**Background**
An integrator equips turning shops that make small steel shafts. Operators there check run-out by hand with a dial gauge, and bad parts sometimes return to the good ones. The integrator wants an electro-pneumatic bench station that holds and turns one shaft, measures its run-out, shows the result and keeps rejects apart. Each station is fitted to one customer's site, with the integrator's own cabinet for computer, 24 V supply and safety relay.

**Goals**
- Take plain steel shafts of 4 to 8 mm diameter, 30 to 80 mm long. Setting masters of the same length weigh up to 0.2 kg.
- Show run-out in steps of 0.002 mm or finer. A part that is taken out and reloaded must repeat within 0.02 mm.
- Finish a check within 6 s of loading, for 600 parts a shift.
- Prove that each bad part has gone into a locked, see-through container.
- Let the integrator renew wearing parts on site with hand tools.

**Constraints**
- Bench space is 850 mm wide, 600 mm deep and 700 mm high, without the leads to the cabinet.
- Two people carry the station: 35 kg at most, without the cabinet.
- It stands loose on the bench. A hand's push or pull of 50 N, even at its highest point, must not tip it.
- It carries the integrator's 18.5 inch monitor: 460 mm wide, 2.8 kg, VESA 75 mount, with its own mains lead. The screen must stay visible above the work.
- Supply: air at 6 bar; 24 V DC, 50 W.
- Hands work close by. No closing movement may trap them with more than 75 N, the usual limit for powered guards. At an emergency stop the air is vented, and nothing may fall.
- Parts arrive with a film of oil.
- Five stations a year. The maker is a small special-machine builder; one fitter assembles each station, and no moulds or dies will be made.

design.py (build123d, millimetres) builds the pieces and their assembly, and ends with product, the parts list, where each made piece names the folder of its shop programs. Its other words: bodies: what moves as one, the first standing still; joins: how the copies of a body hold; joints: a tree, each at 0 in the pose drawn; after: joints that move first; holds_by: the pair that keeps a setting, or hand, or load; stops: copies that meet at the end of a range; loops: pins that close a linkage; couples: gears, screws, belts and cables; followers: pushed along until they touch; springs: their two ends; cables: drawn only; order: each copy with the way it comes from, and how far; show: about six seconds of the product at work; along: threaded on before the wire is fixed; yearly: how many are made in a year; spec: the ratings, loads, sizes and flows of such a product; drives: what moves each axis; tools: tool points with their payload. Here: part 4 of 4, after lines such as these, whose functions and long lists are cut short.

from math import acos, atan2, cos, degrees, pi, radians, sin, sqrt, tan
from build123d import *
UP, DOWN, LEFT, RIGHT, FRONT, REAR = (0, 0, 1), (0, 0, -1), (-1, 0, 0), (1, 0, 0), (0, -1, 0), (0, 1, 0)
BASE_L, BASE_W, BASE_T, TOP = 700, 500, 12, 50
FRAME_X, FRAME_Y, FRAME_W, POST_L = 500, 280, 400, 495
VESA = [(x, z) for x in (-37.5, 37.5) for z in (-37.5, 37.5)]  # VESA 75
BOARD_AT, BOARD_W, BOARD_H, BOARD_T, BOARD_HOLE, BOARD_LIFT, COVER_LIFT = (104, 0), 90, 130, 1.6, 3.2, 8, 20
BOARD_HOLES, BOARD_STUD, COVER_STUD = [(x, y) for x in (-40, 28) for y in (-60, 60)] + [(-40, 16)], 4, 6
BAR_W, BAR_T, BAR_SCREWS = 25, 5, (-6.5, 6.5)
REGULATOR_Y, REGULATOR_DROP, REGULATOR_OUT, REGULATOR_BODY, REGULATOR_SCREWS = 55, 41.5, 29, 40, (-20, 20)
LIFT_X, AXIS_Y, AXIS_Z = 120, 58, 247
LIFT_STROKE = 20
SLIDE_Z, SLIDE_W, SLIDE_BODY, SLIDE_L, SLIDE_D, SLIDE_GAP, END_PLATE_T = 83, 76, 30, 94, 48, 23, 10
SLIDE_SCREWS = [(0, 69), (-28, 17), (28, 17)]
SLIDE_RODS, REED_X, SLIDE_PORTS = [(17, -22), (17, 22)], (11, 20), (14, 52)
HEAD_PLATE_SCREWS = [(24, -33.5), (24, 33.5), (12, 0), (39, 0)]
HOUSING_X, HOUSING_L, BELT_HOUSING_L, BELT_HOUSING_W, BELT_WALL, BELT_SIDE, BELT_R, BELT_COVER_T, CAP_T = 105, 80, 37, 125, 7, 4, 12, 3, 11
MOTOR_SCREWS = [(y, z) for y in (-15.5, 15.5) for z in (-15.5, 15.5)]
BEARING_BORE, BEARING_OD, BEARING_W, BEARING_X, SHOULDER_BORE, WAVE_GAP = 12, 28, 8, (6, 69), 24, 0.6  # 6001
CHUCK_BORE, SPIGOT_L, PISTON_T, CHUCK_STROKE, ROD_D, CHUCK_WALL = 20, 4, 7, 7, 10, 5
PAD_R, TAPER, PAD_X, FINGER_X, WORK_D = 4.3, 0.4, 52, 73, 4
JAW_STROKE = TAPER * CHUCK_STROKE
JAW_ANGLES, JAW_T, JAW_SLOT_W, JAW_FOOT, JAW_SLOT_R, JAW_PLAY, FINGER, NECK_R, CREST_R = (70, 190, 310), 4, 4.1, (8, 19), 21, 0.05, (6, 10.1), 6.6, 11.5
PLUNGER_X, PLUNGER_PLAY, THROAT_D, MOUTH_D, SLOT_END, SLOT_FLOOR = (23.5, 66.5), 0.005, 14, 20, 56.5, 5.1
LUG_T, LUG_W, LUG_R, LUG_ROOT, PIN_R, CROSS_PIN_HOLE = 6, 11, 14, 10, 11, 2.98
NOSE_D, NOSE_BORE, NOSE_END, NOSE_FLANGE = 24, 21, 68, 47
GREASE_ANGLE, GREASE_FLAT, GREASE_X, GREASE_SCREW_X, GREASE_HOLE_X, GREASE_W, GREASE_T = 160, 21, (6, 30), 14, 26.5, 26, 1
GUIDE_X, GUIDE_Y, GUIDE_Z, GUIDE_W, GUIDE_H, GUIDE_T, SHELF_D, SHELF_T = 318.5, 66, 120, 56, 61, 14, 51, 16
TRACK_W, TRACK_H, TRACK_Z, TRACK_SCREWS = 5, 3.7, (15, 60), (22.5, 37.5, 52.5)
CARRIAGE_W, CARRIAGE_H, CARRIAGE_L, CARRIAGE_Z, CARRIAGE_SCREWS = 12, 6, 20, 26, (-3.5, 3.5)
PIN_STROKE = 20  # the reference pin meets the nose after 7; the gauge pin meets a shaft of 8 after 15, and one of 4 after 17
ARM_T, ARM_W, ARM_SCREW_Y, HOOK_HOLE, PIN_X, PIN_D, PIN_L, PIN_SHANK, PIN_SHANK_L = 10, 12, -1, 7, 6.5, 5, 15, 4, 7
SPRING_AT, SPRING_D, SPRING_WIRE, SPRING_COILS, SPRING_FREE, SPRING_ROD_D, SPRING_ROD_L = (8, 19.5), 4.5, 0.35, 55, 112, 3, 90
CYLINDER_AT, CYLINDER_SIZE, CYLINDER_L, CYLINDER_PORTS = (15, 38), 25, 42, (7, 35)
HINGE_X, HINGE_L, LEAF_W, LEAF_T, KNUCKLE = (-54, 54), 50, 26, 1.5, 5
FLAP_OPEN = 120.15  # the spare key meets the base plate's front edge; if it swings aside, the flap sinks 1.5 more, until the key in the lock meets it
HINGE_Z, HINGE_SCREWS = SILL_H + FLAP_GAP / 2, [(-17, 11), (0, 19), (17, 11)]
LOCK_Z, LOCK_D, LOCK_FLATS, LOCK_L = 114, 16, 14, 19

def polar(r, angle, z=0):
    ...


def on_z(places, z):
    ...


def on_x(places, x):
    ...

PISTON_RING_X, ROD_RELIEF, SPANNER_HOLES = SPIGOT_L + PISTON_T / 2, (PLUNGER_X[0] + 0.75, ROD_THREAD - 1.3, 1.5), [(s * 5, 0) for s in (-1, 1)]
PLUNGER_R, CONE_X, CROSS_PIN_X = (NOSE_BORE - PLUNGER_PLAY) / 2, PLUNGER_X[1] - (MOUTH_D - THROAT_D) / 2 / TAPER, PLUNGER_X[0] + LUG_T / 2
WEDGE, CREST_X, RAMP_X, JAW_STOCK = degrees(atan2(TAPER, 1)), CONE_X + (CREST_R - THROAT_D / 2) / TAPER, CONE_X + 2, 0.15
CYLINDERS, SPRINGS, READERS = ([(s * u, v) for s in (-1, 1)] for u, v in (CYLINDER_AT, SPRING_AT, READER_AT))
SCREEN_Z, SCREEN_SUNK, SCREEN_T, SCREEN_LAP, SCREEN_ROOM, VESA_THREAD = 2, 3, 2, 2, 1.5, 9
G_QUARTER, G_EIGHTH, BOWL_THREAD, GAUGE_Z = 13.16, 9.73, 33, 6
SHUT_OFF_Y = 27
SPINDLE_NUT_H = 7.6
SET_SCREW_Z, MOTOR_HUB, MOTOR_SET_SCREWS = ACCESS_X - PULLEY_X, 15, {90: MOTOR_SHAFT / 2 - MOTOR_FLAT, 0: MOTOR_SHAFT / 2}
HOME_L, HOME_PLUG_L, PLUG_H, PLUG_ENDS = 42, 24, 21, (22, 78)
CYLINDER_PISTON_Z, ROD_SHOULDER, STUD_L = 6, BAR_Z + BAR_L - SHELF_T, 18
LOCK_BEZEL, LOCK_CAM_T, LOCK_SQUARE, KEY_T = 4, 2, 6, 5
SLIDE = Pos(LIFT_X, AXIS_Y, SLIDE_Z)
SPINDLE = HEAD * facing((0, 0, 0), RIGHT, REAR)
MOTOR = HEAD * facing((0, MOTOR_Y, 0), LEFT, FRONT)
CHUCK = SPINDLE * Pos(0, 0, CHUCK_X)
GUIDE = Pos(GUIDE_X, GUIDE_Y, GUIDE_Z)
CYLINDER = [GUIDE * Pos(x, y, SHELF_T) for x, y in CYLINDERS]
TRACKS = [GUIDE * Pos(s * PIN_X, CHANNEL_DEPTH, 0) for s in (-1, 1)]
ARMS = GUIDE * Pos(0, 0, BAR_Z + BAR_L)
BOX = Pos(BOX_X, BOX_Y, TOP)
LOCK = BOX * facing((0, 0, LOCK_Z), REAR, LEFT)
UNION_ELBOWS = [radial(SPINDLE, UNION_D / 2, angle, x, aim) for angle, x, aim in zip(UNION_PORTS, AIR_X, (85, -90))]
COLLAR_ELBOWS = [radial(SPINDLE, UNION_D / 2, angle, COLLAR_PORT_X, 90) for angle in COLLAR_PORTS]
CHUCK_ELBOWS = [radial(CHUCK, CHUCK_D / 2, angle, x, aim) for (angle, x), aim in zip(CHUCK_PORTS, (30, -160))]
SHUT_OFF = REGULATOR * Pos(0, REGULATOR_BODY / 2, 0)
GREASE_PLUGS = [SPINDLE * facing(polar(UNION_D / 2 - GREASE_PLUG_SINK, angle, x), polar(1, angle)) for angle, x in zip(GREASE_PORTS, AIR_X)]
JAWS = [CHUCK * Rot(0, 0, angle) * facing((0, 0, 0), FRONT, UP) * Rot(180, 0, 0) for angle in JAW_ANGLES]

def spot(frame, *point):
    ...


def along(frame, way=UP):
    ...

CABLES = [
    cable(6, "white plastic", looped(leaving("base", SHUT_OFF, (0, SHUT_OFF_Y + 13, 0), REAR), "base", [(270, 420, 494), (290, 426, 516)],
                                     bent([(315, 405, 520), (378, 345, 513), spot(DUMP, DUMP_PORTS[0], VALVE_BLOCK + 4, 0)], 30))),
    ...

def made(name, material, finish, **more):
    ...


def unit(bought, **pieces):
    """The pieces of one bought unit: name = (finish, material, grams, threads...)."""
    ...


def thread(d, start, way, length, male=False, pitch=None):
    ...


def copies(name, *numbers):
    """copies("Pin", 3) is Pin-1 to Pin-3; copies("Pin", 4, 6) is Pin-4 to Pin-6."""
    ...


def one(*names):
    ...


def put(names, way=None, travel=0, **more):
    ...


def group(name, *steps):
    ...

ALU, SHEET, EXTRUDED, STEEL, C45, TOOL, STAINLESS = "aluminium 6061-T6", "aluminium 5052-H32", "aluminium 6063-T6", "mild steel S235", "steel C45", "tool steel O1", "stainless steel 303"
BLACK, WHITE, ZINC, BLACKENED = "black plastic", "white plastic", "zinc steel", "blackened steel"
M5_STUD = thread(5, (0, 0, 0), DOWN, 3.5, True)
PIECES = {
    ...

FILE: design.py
    **made("Cheek", STEEL, BLACKENED), **made("Guide block", C45, BLACKENED), **made("Keeper", C45, BLACKENED), **made("Slide bar", ALU, "aluminium"), **made("Left slide bar", ALU, "aluminium"),
    **made("Left arm", ALU, "aluminium"), **made("Right arm", ALU, "aluminium"), **made("Gauge pin", TOOL, "steel"), **made("Pin spring", "spring steel", "steel"),
    **made("Box side", "acrylic", "clear"), **made("Box back", "acrylic", "clear"), **made("Box sill", "acrylic", "clear"), **made("Box flap", "acrylic", "clear"),
    **made("Box lid", "acrylic", "clear"), **made("Mat", "rubber NBR", "#8c2a24 plastic"), **made("Strike", ALU, "aluminium"),

    **{name: {"bought": size, **({"finish": ZINC} if size.startswith(("ISO4762", "ISO7380", "ISO10642", "ISO4017")) and name not in ("Keeper screw", "Carriage screw") else {})} for size, names in {
        "ISO4762 M2.5x4": ["Carriage screw"], "ISO4762 M2.5x6": ["Transmitter screw"], "ISO4762 M2.5x8": ["Guide rail screw"], "ISO4762 M2.5x10": ["Work stop screw"],
        "ISO4762 M3x8": ["Keeper screw"], "ISO4762 M3x10": ["Disc screw"], "ISO4762 M3x12": ["Motor screw", "Arm screw"], "ISO4762 M3x16": ["Lid screw"], "ISO4762 M3x20": ["Switch screw"],
        "ISO4762 M3x25": ["Motor plug screw", "Clamp screw"], "ISO4762 M3x45": ["Cylinder screw"], "ISO4762 M4x10": ["Belt housing screw"], "ISO4762 M4x12": ["Monitor screw"],
        "ISO4762 M4x16": ["Cap screw", "Hanger screw", "Cheek screw"], "ISO4762 M4x20": ["Guide screw", "Ring sensor screw"], "ISO4762 M4x25": ["Valve screw", "Box screw"],
        "ISO4762 M4x50": ["Housing screw", "Chuck screw"], "ISO4762 M5x8": ["Regulator screw"], "ISO4762 M5x10": ["Earth screw"],
        "ISO4762 M5x16": ["Bar screw", "Gusset foot screw", "Head plate screw", "Sole screw", "Collar screw"], "ISO4762 M5x20": ["Gusset screw", "Slide screw"],
        "ISO4762 M6x16": ["Base screw"], "ISO4762 M6x20": ["Upright screw"], "ISO4762 M8x30": ["Post screw"], "ISO4762 M8x35": ["Bottom rail screw"], "ISO4762 M8x45": ["Top rail screw"],
        "ISO7380 M3x6": ["Board cover screw", "Grease cover screw", "Lock screw"], "ISO7380 M3x8": ["Hinge screw"], "ISO7380 M4x16": ["Wall screw"], "ISO7380 M6x16": ["Slot screw"],  # hinge and wall screws are bought with a security pin in the hexagon
        "ISO10642 M3x10": ["Belt cover screw"], "ISO10642 M5x16": ["Pillar screw"], "ISO4017 M6x30": ["Stop bolt"],
        "ISO4026 M4x5": ["Motor pulley screw"], "ISO4026 M3x4": ["Grease plug"], "ISO4026 M4x6": ["Spindle pulley screw"], "ISO4026 M4x8": ["Home cam screw"],
        "ISO4032 M6": ["Stop nut"], "ISO4032 M8": ["Foot nut"], "ISO4035 M8x1": ["Home switch nut"], "ISO7089 M3": ["Motor washer"], "ISO7089 M5": ["Regulator washer"],
        "ISO2338 3x8": ["Sleeve pin", "Collar pin"], "ISO2338 3x10": ["Belt housing dowel"], "ISO2338 4x12": ["Guide dowel"], "ISO2338 4x16": ["Head dowel", "Lift dowel"], "ISO2338 5x16": ["Sole dowel"],
        "ISO2338 6x16": ["Base dowel"], "BEARING 6001": ["Bearing outer ring", "Bearing inner ring"],
        "ORING 3x1": ["Collar seal"], "ORING 3.5x1": ["Stop rod seal"], "ORING 17.5x1.5": ["Chuck seal"], "ORING 9.5x1.5": ["Rod seal"]}.items() for name in names},

    **unit("levelling foot 40, M8", Foot_pad=(BLACK, "PA6", 15), Foot_stud=(ZINC, "steel", 18, thread(8, (0, 0, TOP - 3), DOWN, 24, True))),
    **unit("ring terminal M5 for 2.5 mm2", Earth_lug=("tin", "copper", 1.4)),
    **unit("toothed washer DIN 6798 A 5.3", Earth_washer=(ZINC, "spring steel", 0.3)),
    **unit("end cap for 40 x 40 profile", End_cap=(BLACK, "PA6", 6)),
    **unit("slot nut 8, M6", Slot_nut=(ZINC, "steel", 9, thread(6, (0, 0, -1.8), DOWN, 8.7))),
    **unit("double slot nut 8, 2 x M5", Double_slot_nut=(ZINC, "steel", 17, *[thread(5, (0, y, -1.8), DOWN, 8.7) for y in BAR_SCREWS])),
    **unit("cable holder with strap, for slot 8", Cable_holder=(BLACK, "PA6", 4)),
    **unit("18.5 inch LCD monitor, 230 V 20 W, fused, with earthed mains lead and video lead, VESA 75", Monitor_case=("#0b0c0e plastic", "ABS", 1700, *[thread(4, p, UP, VESA_THREAD) for p in on_z(VESA, 0)]), Monitor_screen=("#050705 plastic", "glass", 1100)),
    **unit("valve manifold, four 5/2 solenoid valves 24 V 1 W, with silencers, a check valve plate piloted at supply pressure and, downstream of it, a twin regulator plate with return flow, gauges and relief valve, "
           "and, under valve 2, which has two coils, a check valve plate piloted at supply pressure with hand release, a locked regulator plate with return flow and gauge port, and a twin exhaust throttle plate",
           Valve_manifold=("aluminium", "aluminium", 630)),
    **unit("strain relief bar with foam strips, for leads of 1.5 to 4", Clamp_base=(BLACK, "PA6", 13), Clamp_cap=(BLACK, "PA6", 8), Clamp_foam=("black rubber", "foam", 0.5)),
    **unit("3/2 solenoid dump valve G1/8, 24 V 2 W, with silencer", Dump_valve=("aluminium", "aluminium", 110)),
    **unit("hexagon standoff M3 x 8, male and female", Board_standoff=("brass", "brass", 2, thread(3, (0, 0, 0), DOWN, BOARD_STUD, True), thread(3, (0, 0, BOARD_LIFT), DOWN, 6))),
    **unit("hexagon standoff M3 x 20, male and female", Cover_standoff=("brass", "brass", 4, thread(3, (0, 0, 0), DOWN, COVER_STUD, True), thread(3, (0, 0, COVER_LIFT), DOWN, 6))),
    **unit("filter regulator G1/4, 0.5 to 8.5 bar, with gauge and bracket",
           Regulator_body=("#d2d2d0 paint", "aluminium", 170, *[thread(G_QUARTER, (0, s * REGULATOR_BODY / 2, 0), (0, -s, 0), 9, pitch=1.337) for s in (-1, 1)],
                           *[thread(BOWL_THREAD, (0, 0, s * 25), (0, 0, -s), 8, pitch=1.5) for s in (-1, 1)], thread(5, (0, 0, -25), UP, 8),
                           thread(G_EIGHTH, (-REGULATOR_BODY / 2 - 8, 0, GAUGE_Z), RIGHT, 7, pitch=0.907)),
           Regulator_bonnet=(BLACK, "acetal", 80, thread(BOWL_THREAD, (0, 0, 25), DOWN, 7, True, 1.5)),
           Regulator_bowl=("clear", "PC", 18, thread(BOWL_THREAD, (0, 0, -25), UP, 7, True, 1.5), thread(8, (0, 0, -98), UP, 2, pitch=0.75)),
           Regulator_filter=(WHITE, "PP", 5), Regulator_baffle=(BLACK, "acetal", 2, thread(5, (0, 0, -25), UP, 7, True)),
           Regulator_drain=("brass", "brass", 15, thread(8, (0, 0, -98), UP, 8, True, 0.75)), Regulator_cock=(BLACK, "acetal", 0.5),
           Gauge_case=("black paint", "steel", 45, thread(G_EIGHTH, (0, 0, 0), DOWN, 6, True, 0.907)), Gauge_dial=(WHITE, "PC", 8)),
    **unit("3/2 hand shut-off valve G1/4, lockable, for 6 mm tube", Shut_off_valve=("light grey plastic", "PBT", 30, thread(G_QUARTER, (0, 0, 0), FRONT, 7, True, 1.337)), Shut_off_knob=("#b5352c plastic", "acetal", 3)),
    **unit("push-in elbow G1/4 for 6 mm tube", Supply_elbow=(WHITE, "PBT", 18, thread(G_QUARTER, (0, 0, 0), DOWN, 7, True, 1.337))),
    **unit("push-in elbow M5 with seal ring, for 4 mm tube", Elbow=(WHITE, "PBT", 3, M5_STUD)),
    **unit("one-way flow valve M5 with seal ring, for 4 mm tube, exhaust throttling", Flow_valve=("light grey plastic", "PBT", 5, M5_STUD)),
    **unit("pressure switch 0 to 10 bar, 24 V PNP", Pressure_switch=(BLACK, "PA6", 35)),
    **unit("guided air cylinder with slide table, two 20 mm pistons, stroke 20, with reed switches",
           Slide_body=("aluminium", "aluminium", 560, *[thread(5, p, RIGHT, 12) for p in on_x(SLIDE_SCREWS, 0)], *[thread(5, (SLIDE_BODY / 2, SLIDE_W / 2, z), FRONT, 5) for z in SLIDE_PORTS]),
           Slide_table=("aluminium", "aluminium", 480, *[thread(5, p, DOWN, END_PLATE_T + 1.5) for p in on_z(HEAD_PLATE_SCREWS, SLIDE_L + SLIDE_GAP + END_PLATE_T)]), Reed_switch=(WHITE, "PBT", 2)),
    **unit("hardened dowel pin ISO 8734, 3 m6 x 10", Cross_pin=("steel", "bearing steel 100Cr6", 0.55)),
    **unit(f"ground steel pin, 3 m6 x {SPRING_ROD_L}", Spring_rod=("steel", "steel", 5)),
    **unit("X-ring 20.35 x 1.78, NBR 80, for turning shafts", Union_seal=("black rubber", "rubber NBR", 0.2)),
    **unit("nyloc flange lock nut DIN 6926 M5", Rod_nut=(ZINC, "steel", 2, thread(5, (0, 0, 0), UP, 7))),
    **unit("miniature ball guide, size 5, preloaded, rail 45 long", Guide_rail=("stainless steel", "stainless steel", 5.5, *[thread(2.5, (0, 0, z), FRONT, TRACK_H) for z in TRACK_SCREWS]),
           Guide_carriage=("black paint", "stainless steel", 4.5, *[thread(2.5, (0, -CARRIAGE_H, CARRIAGE_Z + z), REAR, CARRIAGE_H - TRACK_H - 0.1) for z in CARRIAGE_SCREWS])),
    **unit("read head of a linear encoder, 0.001 mm, 5 V 25 mA, A and B", Position_transmitter=(BLACK, "PA6", 3)),
    **unit("self-adhesive encoder scale, 5 x 28", Encoder_scale=("stainless steel", "stainless steel", 0.6)),
    **unit("soft blanking plug 12", Blanking_plug=(WHITE, "TPE", 1)),
    **unit("self-locking shaft nut GUK M12 x 1, with nylon insert", Spindle_nut=(ZINC, "steel", 10, thread(BEARING_BORE, (0, 0, 0), DOWN, SPINDLE_NUT_H, pitch=1))),
    **unit("wave spring washer for a 28 mm bearing seat, 1.5 mm free, 60 N", Wave_spring=("steel", "spring steel", 1)),
    **unit("stepper motor NEMA 17, 0.4 N m, 1.2 A, with 1000-line encoder", Motor_case=("black paint", "aluminium", 100, *[thread(3, p, DOWN, 6) for p in on_z(MOTOR_SCREWS, 0)]),
           Motor_stack=("steel", "steel", 140), Motor_rotor=("steel", "steel", 65)),
    **unit("toothed pulley GT2, 60 teeth, bore 8", Spindle_pulley=("aluminium", "aluminium", 27, thread(4, (0, 10, SET_SCREW_Z), FRONT, 6))),
    **unit("toothed pulley GT2, 16 teeth, bore 5", Motor_pulley=("steel", "steel", 11, *[thread(4, polar(MOTOR_HUB / 2, a, SET_SCREW_Z), polar(-1, a), 5) for a in MOTOR_SET_SCREWS])),
    **unit("toothed belt GT2, 216 x 6", Belt=("black rubber", "rubber CR", 2)),
    **unit("inductive switch M8 x 1, 2 mm, 24 V PNP, with plug", Home_switch=("chrome", "brass", 12, thread(8, (0, 0, 0), DOWN, HOME_L - 7, True, 1)), Home_plug=(BLACK, "TPU", 4)),
    **unit("keyed motor and encoder connector, 8 poles, 3 A", Motor_plug=(BLACK, "PA6", 22)),
    **unit(f"compact air cylinder, bore 12, stroke {PIN_STROKE}",
           Cylinder_body=("aluminium", "aluminium", 55, *[thread(5, (0, CYLINDER_SIZE / 2, z), FRONT, 5) for z in CYLINDER_PORTS]),
           Cylinder_rod=("stainless steel", "stainless steel", 14, thread(5, (0, 0, ROD_SHOULDER), UP, STUD_L, True))),
    **unit("inductive ring sensor 26, 24 V PNP", Ring_sensor=(BLACK, "PA6", 35)),
    **unit("slit grommet for a 10 mm hole in an 8 mm wall, grips a lead of 3.6", Grommet=("black rubber", "rubber NBR", 1.2)),
    **unit(f"butt hinge {HINGE_L} x {2 * LEAF_W}", Lower_leaf=(ZINC, "steel", 17), Upper_leaf=(ZINC, "steel", 14)),
    **unit("cam lock 16 x 19, quarter turn", Lock_body=("chrome", "zinc", 17, thread(LOCK_D, (0, 0, 0), UP, LOCK_L, True, 1)), Lock_plug=("chrome", "zinc", 13, thread(3, (0, 0, LOCK_L + LOCK_CAM_T), DOWN, 6))),
    **unit("lock nut M16 x 1", Lock_nut=(ZINC, "steel", 3, thread(LOCK_D, (0, 0, 0), UP, 3, pitch=1))),
    **unit("lock cam 25, square 6", Lock_cam=(ZINC, "steel", 6)),
    **unit("washer ISO 7093 M3", Lock_washer=(ZINC, "steel", 0.4)),
    **unit("key with plastic bow", Key_blade=("steel", "brass", 3.5), Key_bow=(BLACK, "PA6", 2.5)),
    **unit("split key ring 20", Key_ring=("chrome", "spring steel", 0.5)),
}

JAW_BODIES = ["jaw 1", "jaw 2", "jaw 3"]
REGULATOR_PARTS = one("Regulator body", "Regulator bonnet", "Regulator bowl", "Regulator filter", "Regulator baffle", "Regulator drain", "Regulator cock", "Gauge case", "Gauge dial")
PINS = [(1, "reference pin", "reference rod", "Left arm", "Left slide bar"), (2, "gauge pin", "gauge rod", "Right arm", "Slide bar")]
GRIPPED, NOSE_ROOM = {"chuck": (PAD_R - WORK_D / 2) / TAPER}, 1.4
PIN_TO_NOSE = AXIS_Z - LIFT_STROKE - NOSE_D / 2 - spot(ARMS, 0, 0, ARM_T + PIN_L)[2]
# The jaws are half closed while the nose passes over their crests
HALF_CLOSED = {**{name: [NOSE_ROOM / TAPER, 0, 0] for name in ["Plunger-1", *copies("Cross pin", 3)]}, **{jaw: along(frame, (0, -NOSE_ROOM, 0)) for jaw, frame in zip(copies("Jaw", 3), JAWS)}}


def jaw_steps(k, frame):
    """A jaw goes through its slot aslant, head first through the throat; then its cross pin follows."""
    swing = {"at": spot(frame, SLOT_END - 1.5, NECK_R, 0), "axis": along(frame), "angle": -19}
    return put(f"Jaw-{k}", turn=swing, path=[along(frame, (-18, 0, 0)), along(frame, (0, 20, 0))]), put(f"Cross pin-{k}", along(frame), 14)


def elbow_steps(frames, first):
    """The elbows are tightened before disc and chuck go on: the disc leaves a spanner no room."""
    return [put(f"Elbow-{k}", along(frame), 30) for k, frame in enumerate(frames, first)]


product = {
    "name": "Electro-pneumatic bench station",
    "yearly": 5,
    "pieces": PIECES,
    "bodies": {
        "base": ["Base plate-1"],
        "head": one("Slide table", "Head plate", "Spindle housing", "Belt housing", "Belt cover", "Bearing cap", "Union sleeve", "Sleeve pin", "Wave spring", "Belt", "Motor case", "Motor stack",
                    "Home switch", "Home plug", "Home switch nut", "Motor plug")
        + copies("Head plate screw", 4) + copies("Head dowel", 4) + copies("Housing screw", 4) + copies("Belt housing dowel", 2) + copies("Belt housing screw", 4) + copies("Belt cover screw", 4)
        + copies("Blanking plug", 2) + copies("Cap screw", 4) + copies("Bearing outer ring", 2) + copies("Motor washer", 4) + copies("Motor screw", 4) + copies("Motor plug screw", 2) + copies("Elbow", 2)
        + copies("Union seal", 3) + copies("Grease plug", 2),
        "spindle": one("Spindle", "Spacer", "Spindle nut", "Spindle pulley", "Spindle pulley screw", "Home cam", "Home cam screw", "Chuck disc", "Chuck body", "Chuck seal", "Nose",
                       "Grease cover", "Grease cover screw", "Collar", "Collar pin", "Collar screw", "Rod seal", "Stop rod", "Stop rod seal", "Work stop", "Work stop screw")
        + copies("Bearing inner ring", 2) + copies("Collar seal", 2) + copies("Elbow", 3, 6) + copies("Disc screw", 4) + copies("Chuck screw", 3),
        "rotor": one("Motor rotor", "Motor pulley") + copies("Motor pulley screw", 2),
        "piston": one("Piston", "Plunger") + ["Chuck seal-2"] + copies("Cross pin", 3),
        **{body: [jaw] for body, jaw in zip(JAW_BODIES, copies("Jaw", 3))},
        **{pin: one(arm, bar) + [f"{name}-{k}" for name in ("Guide carriage", "Encoder scale", "Arm screw", "Gauge pin", "Spring rod")] + copies("Carriage screw", 2 * k - 1, 2 * k) for k, pin, rod, arm, bar in PINS},
        **{rod: [f"Cylinder rod-{k}", f"Rod nut-{k}"] for k, pin, rod, arm, bar in PINS},
        "flap": one("Box flap", "Lock body", "Lock nut") + copies("Upper leaf", 2) + copies("Hinge screw", 7, 12),
        "knob": one("Shut off knob"),
        "key": one("Lock plug", "Lock cam", "Lock washer", "Lock screw", "Key ring") + copies("Key blade", 2) + copies("Key bow", 2),
    },
    # A "press" holds each dowel in the piece named; the other piece slips over it. End caps, plugs and the grommet are soft and pushed in.
    "joins": [
        *[[dowel, "Base plate-1", "press"] for dowel in copies("Base dowel", 4)],
        *[[dowel, "Lift foot-1", "press"] for dowel in copies("Lift dowel", 2)], *[[dowel, "Lift upright-1", "press"] for dowel in copies("Lift dowel", 3, 4)],
        *[[cap, "Top rail-1", "press"] for cap in copies("End cap", 2)],
        *[[dowel, "Head plate-1", "press"] for dowel in copies("Head dowel", 4)],
        *[[dowel, "Spindle housing-1", "press"] for dowel in copies("Belt housing dowel", 2) + ["Sleeve pin-1"]],
        *[[plug, "Belt housing-1", "press"] for plug in copies("Blanking plug", 2)],
        *[[ring, "Spindle-1", "press"] for ring in copies("Bearing inner ring", 2)],  # the balls hold the outer rings, which slide in the housing
        *[[pin, "Plunger-1", "press"] for pin in copies("Cross pin", 3)],
        ["Collar pin-1", "Spindle-1", "press"], ["Stop rod-1", "Chuck disc-1", "press"],
        *[join for k, pin, rod, arm, bar in PINS for join in ([f"Spring rod-{k}", f"{arm}-1", "press"], [f"Encoder scale-{k}", f"{bar}-1", "glue"])],
        *[[dowel, "Sub-plate-1", "press"] for dowel in copies("Sole dowel", 2)],
        ["Guide dowel-1", "Short pillar-1", "press"], ["Gauge pin-1", "Left arm-1", "press"], ["Gauge pin-2", "Right arm-1", "press"],
        ["Clamp foam-1", "Clamp base-1", "glue"], ["Clamp foam-2", "Clamp cap-1", "glue"], ["Regulator cock-1", "Regulator drain-1", "press"],
        ["Gauge dial-1", "Gauge case-1", "press"], ["Grommet-1", "Box back-1", "press"], ["Mat-1", "Box lid-1", "glue"],
        ["Key blade-1", "Lock plug-1", "rests"],  # the lock's tumblers hold the key, and let it out when the lock is shut
        ["Key ring-1", "Key bow-1", "linked"], ["Key bow-2", "Key ring-1", "linked"],  # ring and spare key dangle freely, and don't turn with the key as one
    ],
    "joints": [
        {"name": "lift", "type": "slide", "on": "base", "moves": "head", "at": spot(SLIDE, SLIDE_BODY, 0, SLIDE_L / 2), "axis": UP, "range": [-LIFT_STROKE, 0]},
        {"name": "spindle", "type": "hinge", "on": "head", "moves": "spindle", "at": spot(SPINDLE, 0, 0, HOUSING_L / 2), "axis": RIGHT},
        {"name": "motor", "type": "hinge", "on": "head", "moves": "rotor", "at": spot(MOTOR, 0, 0, 0), "axis": RIGHT},
        {"name": "chuck", "type": "slide", "on": "spindle", "moves": "piston", "at": spot(CHUCK, 0, 0, PISTON_RING_X), "axis": RIGHT, "range": [0, CHUCK_STROKE]},
        *[{"name": body, "type": "slide", "on": "spindle", "moves": body, "at": spot(frame, CROSS_PIN_X, LUG_R, 0), "axis": along(frame, REAR), "range": [-JAW_STROKE, 0]} for body, frame in zip(JAW_BODIES, JAWS)],
        *[{"name": rod, "type": "slide", "on": "base", "moves": rod, "at": spot(CYLINDER[k - 1], 0, 0, CYLINDER_L / 2), "axis": UP, "range": [0, PIN_STROKE]} for k, pin, rod, arm, bar in PINS],
        *[{"name": pin, "type": "slide", "on": "base", "moves": pin, "at": spot(TRACKS[k - 1], 0, -TRACK_H, CARRIAGE_Z), "axis": UP, "range": [0, PIN_STROKE]} for k, pin, rod, arm, bar in PINS],
        {"name": "flap", "type": "hinge", "on": "base", "moves": "flap", "at": spot(BOX, 0, -KNUCKLE / 2, HINGE_Z), "axis": RIGHT, "range": [0, FLAP_OPEN], "after": {"key": 90}, "holds_by": "hand"},
        {"name": "key", "type": "hinge", "on": "flap", "moves": "key", "at": spot(LOCK, 0, 0, 0), "axis": REAR, "range": [0, 90], "holds_by": ["Lock body-1", "Lock plug-1"]},
        {"name": "hand valve", "type": "hinge", "on": "base", "moves": "knob", "at": spot(SHUT_OFF, 0, SHUT_OFF_Y, 0), "axis": UP, "range": [0, 90], "holds_by": ["Shut off valve-1", "Shut off knob-1"]},
    ],
    "stops": [
        *[{"joint": "lift", "at": -LIFT_STROKE, "between": ["Head plate-1", bolt]} for bolt in copies("Stop bolt", 2)], {"joint": "lift", "at": 0, "between": ["Slide table-1", "Slide body-1"]},
        {"joint": "chuck", "at": 0, "between": ["Piston-1", "Chuck disc-1"]}, {"joint": "chuck", "at": CHUCK_STROKE, "between": ["Piston-1", "Chuck body-1"]},
        *[{"joint": rod, "at": end, "between": [f"Cylinder rod-{k}", f"Cylinder body-{k}"]} for k, pin, rod, arm, bar in PINS for end in (0, PIN_STROKE)],
        {"joint": "flap", "at": 0, "between": ["Box flap-1", "Strike-1"]},  # key and hand valve end their turn at stops inside the bought units
        {"joint": "flap", "at": FLAP_OPEN, "between": ["Key bow-2", "Base plate-1"]},
    ],
    "loops": [{"type": "slot", "between": [body, "piston"], "at": spot(frame, CROSS_PIN_X, PIN_R, 0), "axis": along(frame), "along": along(frame, polar(1, WEDGE))} for body, frame in zip(JAW_BODIES, JAWS)],
    "followers": [{"joint": pin, "between": [f"{arm}-1", f"Rod nut-{k}"], "toward": 1} for k, pin, rod, arm, bar in PINS],
    "springs": [{"copy": f"Pin spring-{k}", "from": ["base", spot(GUIDE, *SPRINGS[k - 1], SHELF_T)], "to": [pin, spot(ARMS, *SPRINGS[k - 1], 0)]} for k, pin, rod, arm, bar in PINS],
    "couples": [{"follows": "motor", "drive": "spindle", "between": ["Motor pulley-1", "Spindle pulley-1"], "belt": "Belt-1"}],
    # Cylinders: peak is the piston's force at 6 bar. Rated is the lift's force at 2 bar, the chuck's push at 2.5 bar less its seals' friction, and the pull of a pin's rod less its friction.
    # Spindle: 0.4 N m holding and 0.28 running, times 60 / 16, less 5% in the belt.
    "drives": [
        {"joint": "lift", "by": ["Slide body-1", "Slide table-1"], "rated": 125, "peak": 377, "speed": 80},
        {"joint": "spindle", "by": ["Motor case-1", "Motor rotor-1"], "rated": 1, "peak": 1.4, "speed": 360},
        {"joint": "chuck", "by": ["Chuck body-1", "Piston-1"], "rated": 42, "peak": 176, "speed": 20},
        *[{"joint": rod, "by": [f"Cylinder body-{k}", f"Cylinder rod-{k}"], "rated": 42, "peak": 68, "speed": 60} for k, pin, rod, arm, bar in PINS],
    ],
    "tools": [{"on": "Nose-1", "at": spot(CHUCK, 0, 0, FINGER_X), "payload_kg": 0.2}],  # the three jaws in the nose hold the work
    "cables": CABLES,
    # Tubes and leads are plugged in last. Stop bolts, reed switches, belt tension, home switch gap, regulators and throttles are then set.
    "order": [
        put("Base plate-1"),
        put(copies("Base dowel", 4), UP, 30),
        *[group(f"foot {k}", put([f"Foot pad-{k}", f"Foot stud-{k}"]), put(f"Foot nut-{k}", UP, 30)) for k in range(1, 5)],
        *[put(f"@foot {k}", DOWN, 30) for k in range(1, 5)],
        put("Earth washer-1", UP, 20), put("Earth lug-1", UP, 20), put("Earth screw-1", UP, 20),

        put("Bottom rail-1", UP, 60), put(copies("Bottom rail screw", 2), UP, 60),
        put(copies("Post", 2), UP, 60), put(copies("Post screw", 2), DOWN, 35),
        put(["Double slot nut-2", "Slot nut-5"], UP, POST_L), put(["Slot nut-1", "Slot nut-3", "Slot nut-6", "Slot nut-7"], UP, POST_L), put(["Slot nut-2", "Slot nut-4", "Double slot nut-1"], UP, POST_L),
        put("Switch bar-1", FRONT, 30), put(copies("Bar screw", 3, 4), FRONT, 30), put("Regulator bar-1", LEFT, 30), put(copies("Bar screw", 2), LEFT, 30),
        put("Monitor plate-1", FRONT, 30), put(copies("Slot screw", 4), FRONT, 30), put(copies("Cable holder", 3), REAR, 30), put(copies("Slot screw", 5, 7), REAR, 30),
        put("Top rail-1", UP, 30), put(copies("Top rail screw", 2), UP, 60), put("End cap-1", LEFT, 20), put("End cap-2", RIGHT, 20),
        put(one("Valve manifold", "Dump valve"), REAR, 60), put(copies("Valve screw", 4), REAR, 50),
        put(copies("Board standoff", 5), REAR, 50), put("Interface board-1", REAR, 50), put(copies("Cover standoff", 5), REAR, 50), put("Board cover-1", REAR, 50), put(copies("Board cover screw", 5), REAR, 30),
        put(one("Clamp base", "Clamp cap") + copies("Clamp foam", 2), REAR, 30), put(copies("Clamp screw", 2), REAR, 30),
        put(REGULATOR_PARTS, LEFT, 40), put(copies("Regulator washer", 2), LEFT, 60), put(copies("Regulator screw", 2), LEFT, 60), put("Supply elbow-1", FRONT, 20), put(one("Shut off valve", "Shut off knob"), REAR, 20),
        put("Pressure switch-1", FRONT, 30), put(copies("Switch screw", 2), FRONT, 50),

        group("bracket",
              put("Lift foot-1"), put(copies("Lift dowel", 2), UP, 20), put("Lift upright-1", UP, 30), put(copies("Upright screw", 2), DOWN, 30), put(copies("Lift dowel", 3, 4), RIGHT, 20),
              put("Gusset-1", LEFT, 60), put(copies("Gusset screw", 2), RIGHT, 30), put("Gusset foot screw-1", DOWN, 30),
              *[group(f"stop {k}", put(f"Stop bolt-{k}"), put(f"Stop nut-{k}", DOWN, 20)) for k in (1, 2)], put("@stop 1", UP, 20), put("@stop 2", UP, 20)),
        put("@bracket", UP, 30), put(copies("Base screw", 4), UP, 30),
        put(one("Slide body", "Slide table") + copies("Reed switch", 2), RIGHT, 40), put(copies("Slide screw", 3), LEFT, 40), put(copies("Flow valve", 2), REAR, 20),
        group("head plate", put("Head plate-1"), put(copies("Head dowel", 2), DOWN, 20), put(copies("Head dowel", 3, 4), UP, 20)),
        put("@head plate", UP, 30), put(copies("Head plate screw", 4), UP, 30),

        group("fixture",
              put("Sole-1"), put(one("Tall pillar", "Short pillar"), UP, 30), put(copies("Pillar screw", 4), DOWN, 30), put("Guide dowel-1", UP, 20),
              group("guide",
                    put("Guide block-1"), *[put([f"Guide rail-{k}", f"Guide carriage-{k}"], FRONT, 20) for k in (1, 2)], put(copies("Guide rail screw", 6), REAR, 20),
                    *[step for k, pin, rod, arm, bar in PINS for step in (group(bar, put(f"{bar}-1"), put(f"Encoder scale-{k}", REAR, 10)), put(f"@{bar}", FRONT, 20))],
                    put(copies("Carriage screw", 4), FRONT, 20), put("Keeper-1", FRONT, 20), put(copies("Keeper screw", 4), FRONT, 20),
                    put("Cheek-1", LEFT, 20), put(copies("Cheek screw", 2), LEFT, 30), put("Cheek-2", RIGHT, 20), put(copies("Cheek screw", 3, 4), RIGHT, 30),
                    put("Hanger-1", UP, 30), put(copies("Hanger screw", 3, 4), UP, 30)),
              put("@guide", UP, 70), put("Guide screw-1", UP, 70), put(copies("Hanger screw", 2), LEFT, 30),
              put(copies("Position transmitter", 2), REAR, 20), put(copies("Transmitter screw", 4), REAR, 20),
              *[put([f"Cylinder body-{k}", f"Cylinder rod-{k}"], UP, 60) for k in (1, 2)], put(copies("Cylinder screw", 4), UP, 60),
              put(copies("Flow valve", 3, 6), REAR, 20),
              *[group(arm, put(f"{arm}-1"), put(f"Gauge pin-{k}", UP, 20), put(f"Spring rod-{k}", DOWN, 20), put(f"Pin spring-{k}", DOWN, 90)) for k, pin, rod, arm, bar in PINS],
              put("@Left arm", UP, 90), put("@Right arm", UP, 90), put(copies("Arm screw", 2), UP, 30), put(copies("Rod nut", 2), UP, 20)),
        put("Sub-plate-1", UP, 30), put(copies("Base screw", 5, 8), UP, 30), put(copies("Sole dowel", 2), UP, 30),
        put("@fixture", UP, 30), put(copies("Sole screw", 4), UP, 30),

        group("head",
              put("Spindle housing-1"), put(copies("Belt housing dowel", 2), LEFT, 20), put("Sleeve pin-1", RIGHT, 20),
              group("spindle",
                    put("Spindle-1"), put("Collar pin-1", RIGHT, 10), put(["Bearing outer ring-2", "Bearing inner ring-2"], LEFT, 120), put("Spacer-1", LEFT, 110),
                    put(one("Bearing outer ring", "Bearing inner ring"), LEFT, 60), put("Spindle nut-1", LEFT, 50)),
              put("@spindle", RIGHT, 130), put("Wave spring-1", RIGHT, 60),
              group("union", put("Union sleeve-1"), *[put(f"Union seal-{k}", RIGHT, 30) for k in (1, 2, 3)], *[put(f"Grease plug-{k}", along(frame), 10) for k, frame in enumerate(GREASE_PLUGS, 1)]),
              put("@union", RIGHT, 60), put("Bearing cap-1", RIGHT, 70), put(copies("Cap screw", 4), RIGHT, 70),
              put(copies("Collar seal", 2), RIGHT, 10), put("Collar-1", RIGHT, 20), put("Collar screw-1", RIGHT, 30),
              put("Belt housing-1", LEFT, 50), put(copies("Belt housing screw", 4), LEFT, 50),
              put(one("Motor case", "Motor stack", "Motor rotor"), RIGHT, 40), put(copies("Motor washer", 4), LEFT, 40), put(copies("Motor screw", 4), LEFT, 50),
              group("belt drive", put(one("Spindle pulley", "Motor pulley")), put("Motor pulley screw-2", REAR, 15), put("Belt-1", in_place="wound")),  # the endless belt is laid over both pulleys
              put("@belt drive", LEFT, 40), put(one("Spindle pulley screw", "Motor pulley screw"), UP, 30),
              put("Home cam-1", LEFT, 20), put("Home cam screw-1", DOWN, 30),
              group("home switch", put(one("Home switch", "Home plug")), put("Home switch nut-1", UP, 20)), put("@home switch", DOWN, 20),
              put("Belt cover-1", LEFT, 20), put(copies("Belt cover screw", 4), LEFT, 20), put(copies("Blanking plug", 2), UP, 10),
              put("Motor plug-1", DOWN, 20), put(copies("Motor plug screw", 2), DOWN, 30), *elbow_steps(UNION_ELBOWS + COLLAR_ELBOWS, 1),
              group("disc", put("Chuck disc-1"), put("Chuck seal-1", RIGHT, 10), put("Stop rod-1", RIGHT, 20), put("Stop rod seal-1", RIGHT, 40)), put("@disc", RIGHT, 20), put(copies("Disc screw", 4), RIGHT, 20),
              group("chuck",
                    put("Chuck body-1"), put("Rod seal-1", RIGHT, 30),
                    group("jaws", put("Plunger-1"), *[step for k, frame in enumerate(JAWS, 1) for step in jaw_steps(k, frame)]),
                    put("@jaws", RIGHT, 30), put("Nose-1", RIGHT, 50, aside=HALF_CLOSED),
                    group("piston", put("Piston-1"), put("Chuck seal-2", LEFT, 10)), put("@piston", LEFT, 40),
                    put("Grease cover-1", along(CHUCK, polar(1, GREASE_ANGLE)), 10), put("Grease cover screw-1", along(CHUCK, polar(1, GREASE_ANGLE)), 10), *elbow_steps(CHUCK_ELBOWS, 5)),
              put("@chuck", RIGHT, 50), put(copies("Chuck screw", 3), RIGHT, 60), put("Work stop-1", RIGHT, 40), put("Work stop screw-1", RIGHT, 40)),
        put("@head", UP, 90), put(copies("Housing screw", 4), UP, 60),

        group("box",
              put("Box side-1"), put(one("Box sill", "Box back"), RIGHT, 20), put(copies("Wall screw", 3), LEFT, 20), put("Box side-2", RIGHT, 20), put(copies("Wall screw", 4, 6), RIGHT, 20), put("Grommet-1", REAR, 15),
              group("lid", put("Box lid-1"), put("Ring sensor-1", DOWN, 20), put(copies("Ring sensor screw", 2), DOWN, 30), put("Strike-1", DOWN, 20), put(copies("Lid screw", 5, 6), UP, 30)),
              put("@lid", UP, 30), put(copies("Lid screw", 4), UP, 30), put("Mat-1", UP, 10),
              put("Box flap-1", FRONT, 20), *[put([f"Lower leaf-{k}", f"Upper leaf-{k}"], FRONT, 20) for k in (1, 2)], put(copies("Hinge screw", 12), FRONT, 20),
              put(one("Lock body", "Lock plug"), FRONT, 30), put("Lock nut-1", REAR, 20), put("Lock cam-1", REAR, 8), put("Lock washer-1", REAR, 10), put("Lock screw-1", REAR, 10),
              put(one("Key blade", "Key bow"), FRONT, 25), put(["Key blade-2", "Key bow-2"], FRONT, 25), put("Key ring-1", in_place="opened")),
        put("@box", UP, 30), put(copies("Box screw", 6), DOWN, 30),
        put(one("Monitor case", "Monitor screen"), FRONT, 40), put(copies("Monitor screw", 4), REAR, 50),
    ],
    "show": [
        {"move": GRIPPED, "seconds": 0.5},
        {"move": {**GRIPPED, "lift": -LIFT_STROKE}, "seconds": 0.7},
        {"move": {**GRIPPED, "reference rod": PIN_TO_NOSE, "gauge rod": PIN_STROKE}, "seconds": 0.6},
        {"move": {**GRIPPED, "spindle": 720}, "seconds": 2.6, "steady": True},
        {"move": {**GRIPPED, "reference rod": 0, "gauge rod": 0}, "seconds": 0.5},
        {"move": {**GRIPPED, "lift": 0}, "seconds": 0.7},
        {"move": {"chuck": 0}, "seconds": 0.5},
    ],
    "spec": {"grams": 30000, "size": [730, 500, 602], "volts": 24, "watts": 50, "mates": [["Monitor plate-1", "VESA 75"], ["Belt housing-1", "NEMA 17"]],
             "flows": [{"of": "air", "bar": 6, "in": spot(inlet, 0, 0, -4.5), "out": spot(end, 0, 0, -4.5), "bore": 1.2} for inlet, end in zip(UNION_ELBOWS, COLLAR_ELBOWS)]},
}
